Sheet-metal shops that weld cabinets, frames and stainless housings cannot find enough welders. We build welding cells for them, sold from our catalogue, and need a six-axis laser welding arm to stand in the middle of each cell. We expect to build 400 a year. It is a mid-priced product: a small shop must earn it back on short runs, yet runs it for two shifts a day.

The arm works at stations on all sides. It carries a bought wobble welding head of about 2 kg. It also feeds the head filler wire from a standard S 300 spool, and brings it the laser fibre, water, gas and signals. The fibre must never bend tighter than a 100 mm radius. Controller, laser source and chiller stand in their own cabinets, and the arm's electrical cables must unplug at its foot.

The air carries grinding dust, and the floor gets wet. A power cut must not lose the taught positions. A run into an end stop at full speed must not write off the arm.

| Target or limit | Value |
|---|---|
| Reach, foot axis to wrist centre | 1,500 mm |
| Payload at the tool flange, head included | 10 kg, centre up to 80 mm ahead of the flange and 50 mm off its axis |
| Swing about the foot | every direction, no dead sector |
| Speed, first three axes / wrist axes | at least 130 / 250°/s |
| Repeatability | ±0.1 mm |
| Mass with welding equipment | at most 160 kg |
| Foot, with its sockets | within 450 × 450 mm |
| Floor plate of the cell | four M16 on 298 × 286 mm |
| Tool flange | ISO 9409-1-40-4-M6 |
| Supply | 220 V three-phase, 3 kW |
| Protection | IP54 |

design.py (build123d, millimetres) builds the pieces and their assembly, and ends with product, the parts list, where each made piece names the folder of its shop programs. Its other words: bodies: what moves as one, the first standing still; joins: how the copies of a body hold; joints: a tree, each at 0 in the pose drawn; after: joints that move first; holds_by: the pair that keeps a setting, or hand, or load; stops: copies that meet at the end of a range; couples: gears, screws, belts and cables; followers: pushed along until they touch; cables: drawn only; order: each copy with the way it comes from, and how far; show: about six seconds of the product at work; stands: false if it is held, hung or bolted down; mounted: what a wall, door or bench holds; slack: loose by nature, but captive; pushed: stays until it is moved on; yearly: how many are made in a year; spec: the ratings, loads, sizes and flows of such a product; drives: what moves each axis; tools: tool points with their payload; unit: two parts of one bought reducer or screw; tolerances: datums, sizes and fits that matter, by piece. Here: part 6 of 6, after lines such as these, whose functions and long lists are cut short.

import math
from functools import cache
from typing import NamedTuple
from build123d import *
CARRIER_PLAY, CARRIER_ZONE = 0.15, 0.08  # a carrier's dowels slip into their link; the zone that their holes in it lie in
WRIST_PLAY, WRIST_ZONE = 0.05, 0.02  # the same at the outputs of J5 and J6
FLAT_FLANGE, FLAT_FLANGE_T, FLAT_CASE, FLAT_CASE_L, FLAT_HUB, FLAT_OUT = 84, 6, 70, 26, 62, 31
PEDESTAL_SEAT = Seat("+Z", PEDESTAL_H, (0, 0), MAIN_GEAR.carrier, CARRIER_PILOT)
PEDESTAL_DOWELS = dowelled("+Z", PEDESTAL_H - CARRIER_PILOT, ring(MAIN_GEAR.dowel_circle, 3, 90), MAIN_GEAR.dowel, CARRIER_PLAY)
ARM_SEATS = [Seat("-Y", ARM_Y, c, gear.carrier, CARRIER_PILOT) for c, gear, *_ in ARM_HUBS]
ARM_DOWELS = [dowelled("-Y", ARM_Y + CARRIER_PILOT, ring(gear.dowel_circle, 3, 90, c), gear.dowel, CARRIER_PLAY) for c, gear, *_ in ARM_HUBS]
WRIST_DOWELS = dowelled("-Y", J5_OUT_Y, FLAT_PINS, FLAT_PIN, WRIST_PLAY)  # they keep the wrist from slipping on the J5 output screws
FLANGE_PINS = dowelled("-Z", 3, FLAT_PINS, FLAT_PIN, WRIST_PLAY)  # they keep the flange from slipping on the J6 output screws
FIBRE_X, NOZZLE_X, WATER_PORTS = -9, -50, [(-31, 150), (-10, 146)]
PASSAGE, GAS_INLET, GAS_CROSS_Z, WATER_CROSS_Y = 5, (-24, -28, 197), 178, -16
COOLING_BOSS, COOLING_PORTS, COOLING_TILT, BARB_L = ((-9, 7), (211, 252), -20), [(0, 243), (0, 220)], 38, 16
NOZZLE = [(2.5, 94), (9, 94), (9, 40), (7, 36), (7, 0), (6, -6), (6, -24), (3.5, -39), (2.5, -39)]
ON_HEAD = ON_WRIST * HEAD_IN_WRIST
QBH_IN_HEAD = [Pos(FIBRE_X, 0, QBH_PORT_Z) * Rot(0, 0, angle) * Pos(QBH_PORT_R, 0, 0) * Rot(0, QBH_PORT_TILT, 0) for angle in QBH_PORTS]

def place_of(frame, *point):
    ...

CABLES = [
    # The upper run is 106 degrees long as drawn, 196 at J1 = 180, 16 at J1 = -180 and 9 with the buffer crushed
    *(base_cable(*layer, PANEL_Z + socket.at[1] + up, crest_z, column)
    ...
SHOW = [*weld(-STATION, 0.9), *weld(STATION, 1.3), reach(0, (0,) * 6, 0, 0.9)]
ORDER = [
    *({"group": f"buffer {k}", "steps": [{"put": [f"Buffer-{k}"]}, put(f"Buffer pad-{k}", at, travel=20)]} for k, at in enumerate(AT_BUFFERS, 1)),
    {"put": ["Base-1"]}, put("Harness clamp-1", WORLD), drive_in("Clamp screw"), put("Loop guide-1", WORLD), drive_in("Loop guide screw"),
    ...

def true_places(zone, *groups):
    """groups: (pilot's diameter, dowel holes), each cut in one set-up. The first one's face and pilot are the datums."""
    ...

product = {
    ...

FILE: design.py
    # Supply, from the cabinet through the two sockets. The emergency stop loop there has two channels: it cuts all six drives, drops the brakes,
    # opens the laser source's interlock and cuts the wire drive's 24 V.
    #   220 V three-phase from drives 1 to 6, rated / peak A: J1, J2 7.5 / 22; J3 5.5 / 16; J4 2.8 / 8.4; J5 1.6 / 4.8; J6 1.1 / 3.3.
    #   Each drive has its breaker and limits its motor's current; the six thermal protectors lie in series in the stop loop.
    #   24 V, 3 A from the brake outputs: J1, J2 0.8 A; J3 0.5 A; J4, J5 0.3 A; J6 0.25 A.
    #   5 V, 0.9 A from the drives' encoder inputs; 3.6 V from either of the battery board's two cells keeps the six encoders' counts.
    #   Power socket: J1 to J3 on 9 contacts of 40 A, J4 to J6 on 9 of 16 A, the protectors on 2 of 16 A, the brakes on 12 of 10 A, and earth.
    #   Signal socket: four wires and a screen for each encoder, 30 of its 42 contacts.
    #   Base cables, sockets to junction: three of 7.5 mm for the J1 to J3 motors (4 x 1.5 mm2); three of 6.5 mm for the J4 to J6 motors, each with
    #   two brakes and a core of the protectors' loop (4 x 0.5 and 5 x 0.25 mm2); three of 6 mm, each for two encoders and the cells (5 screened pairs).
    #   From the junction along the near rib: power with brake, and encoder, of J1 and J2.
    #   Arm trunks, junction to cable outlet: power 15 mm (4 x 1.5, 9 x 0.5 and 10 x 0.25 mm2), signal 13 mm (4 x 3 screened pairs).
    #   From the outlet a power lead with brake, and an encoder lead, to each of J3, J4, J5 and J6.
    #   Earth: from the power socket to the lug on the connector plate, from the arm's power trunk to the lug in the lower arm,
    #   and in each motor's lead to its frame and link.
    #   Process bundle, from the laser unit: fibre with its two interlock cores, water, gas, +-15 V 2 A for the head's scanner, 24 V 2 A for the wire drive.
    "cables": CABLES,
    "tolerances": {"Base": true_places(CARRIER_ZONE, (PEDESTAL_SEAT.d, PEDESTAL_DOWELS)),
                   "Lower arm": true_places(CARRIER_ZONE, *((seat.d, holes) for seat, holes in zip(ARM_SEATS, ARM_DOWELS))),
                   "Wrist body": true_places(WRIST_ZONE, (FLAT_HUB, WRIST_DOWELS)), "Tool flange": true_places(WRIST_ZONE, (FLAT_HUB, FLANGE_PINS))},
    "order": ORDER,
    "show": SHOW,
    "stands": False,
    "mounted": ["Base-1"],
    "spec": {"grams": 160000, "volts": 220, "watts": 3000, "ip": 54, "mates": [["Tool flange-1", "PCD 40"]],
             "flows": [{"of": "water", "bar": 3, "bore": 4, **{end: place_of(ON_HEAD, x, -44, z) for end, (x, z) in zip(("in", "out"), WATER_PORTS)}},
                       {"of": "water", "bar": 3, "bore": 4, **{end: place_of(ON_HEAD * port, 0, 0, BARB_L - 2) for end, port in zip(("in", "out"), QBH_IN_HEAD)}},
                       {"of": "argon", "bar": 2, "bore": 4, "in": place_of(ON_HEAD, *GAS_INLET[:2], GAS_INLET[2] - 2), "out": place_of(ON_HEAD, NOZZLE_X, 0, NOZZLE[-1][1] + 2)}]},
}
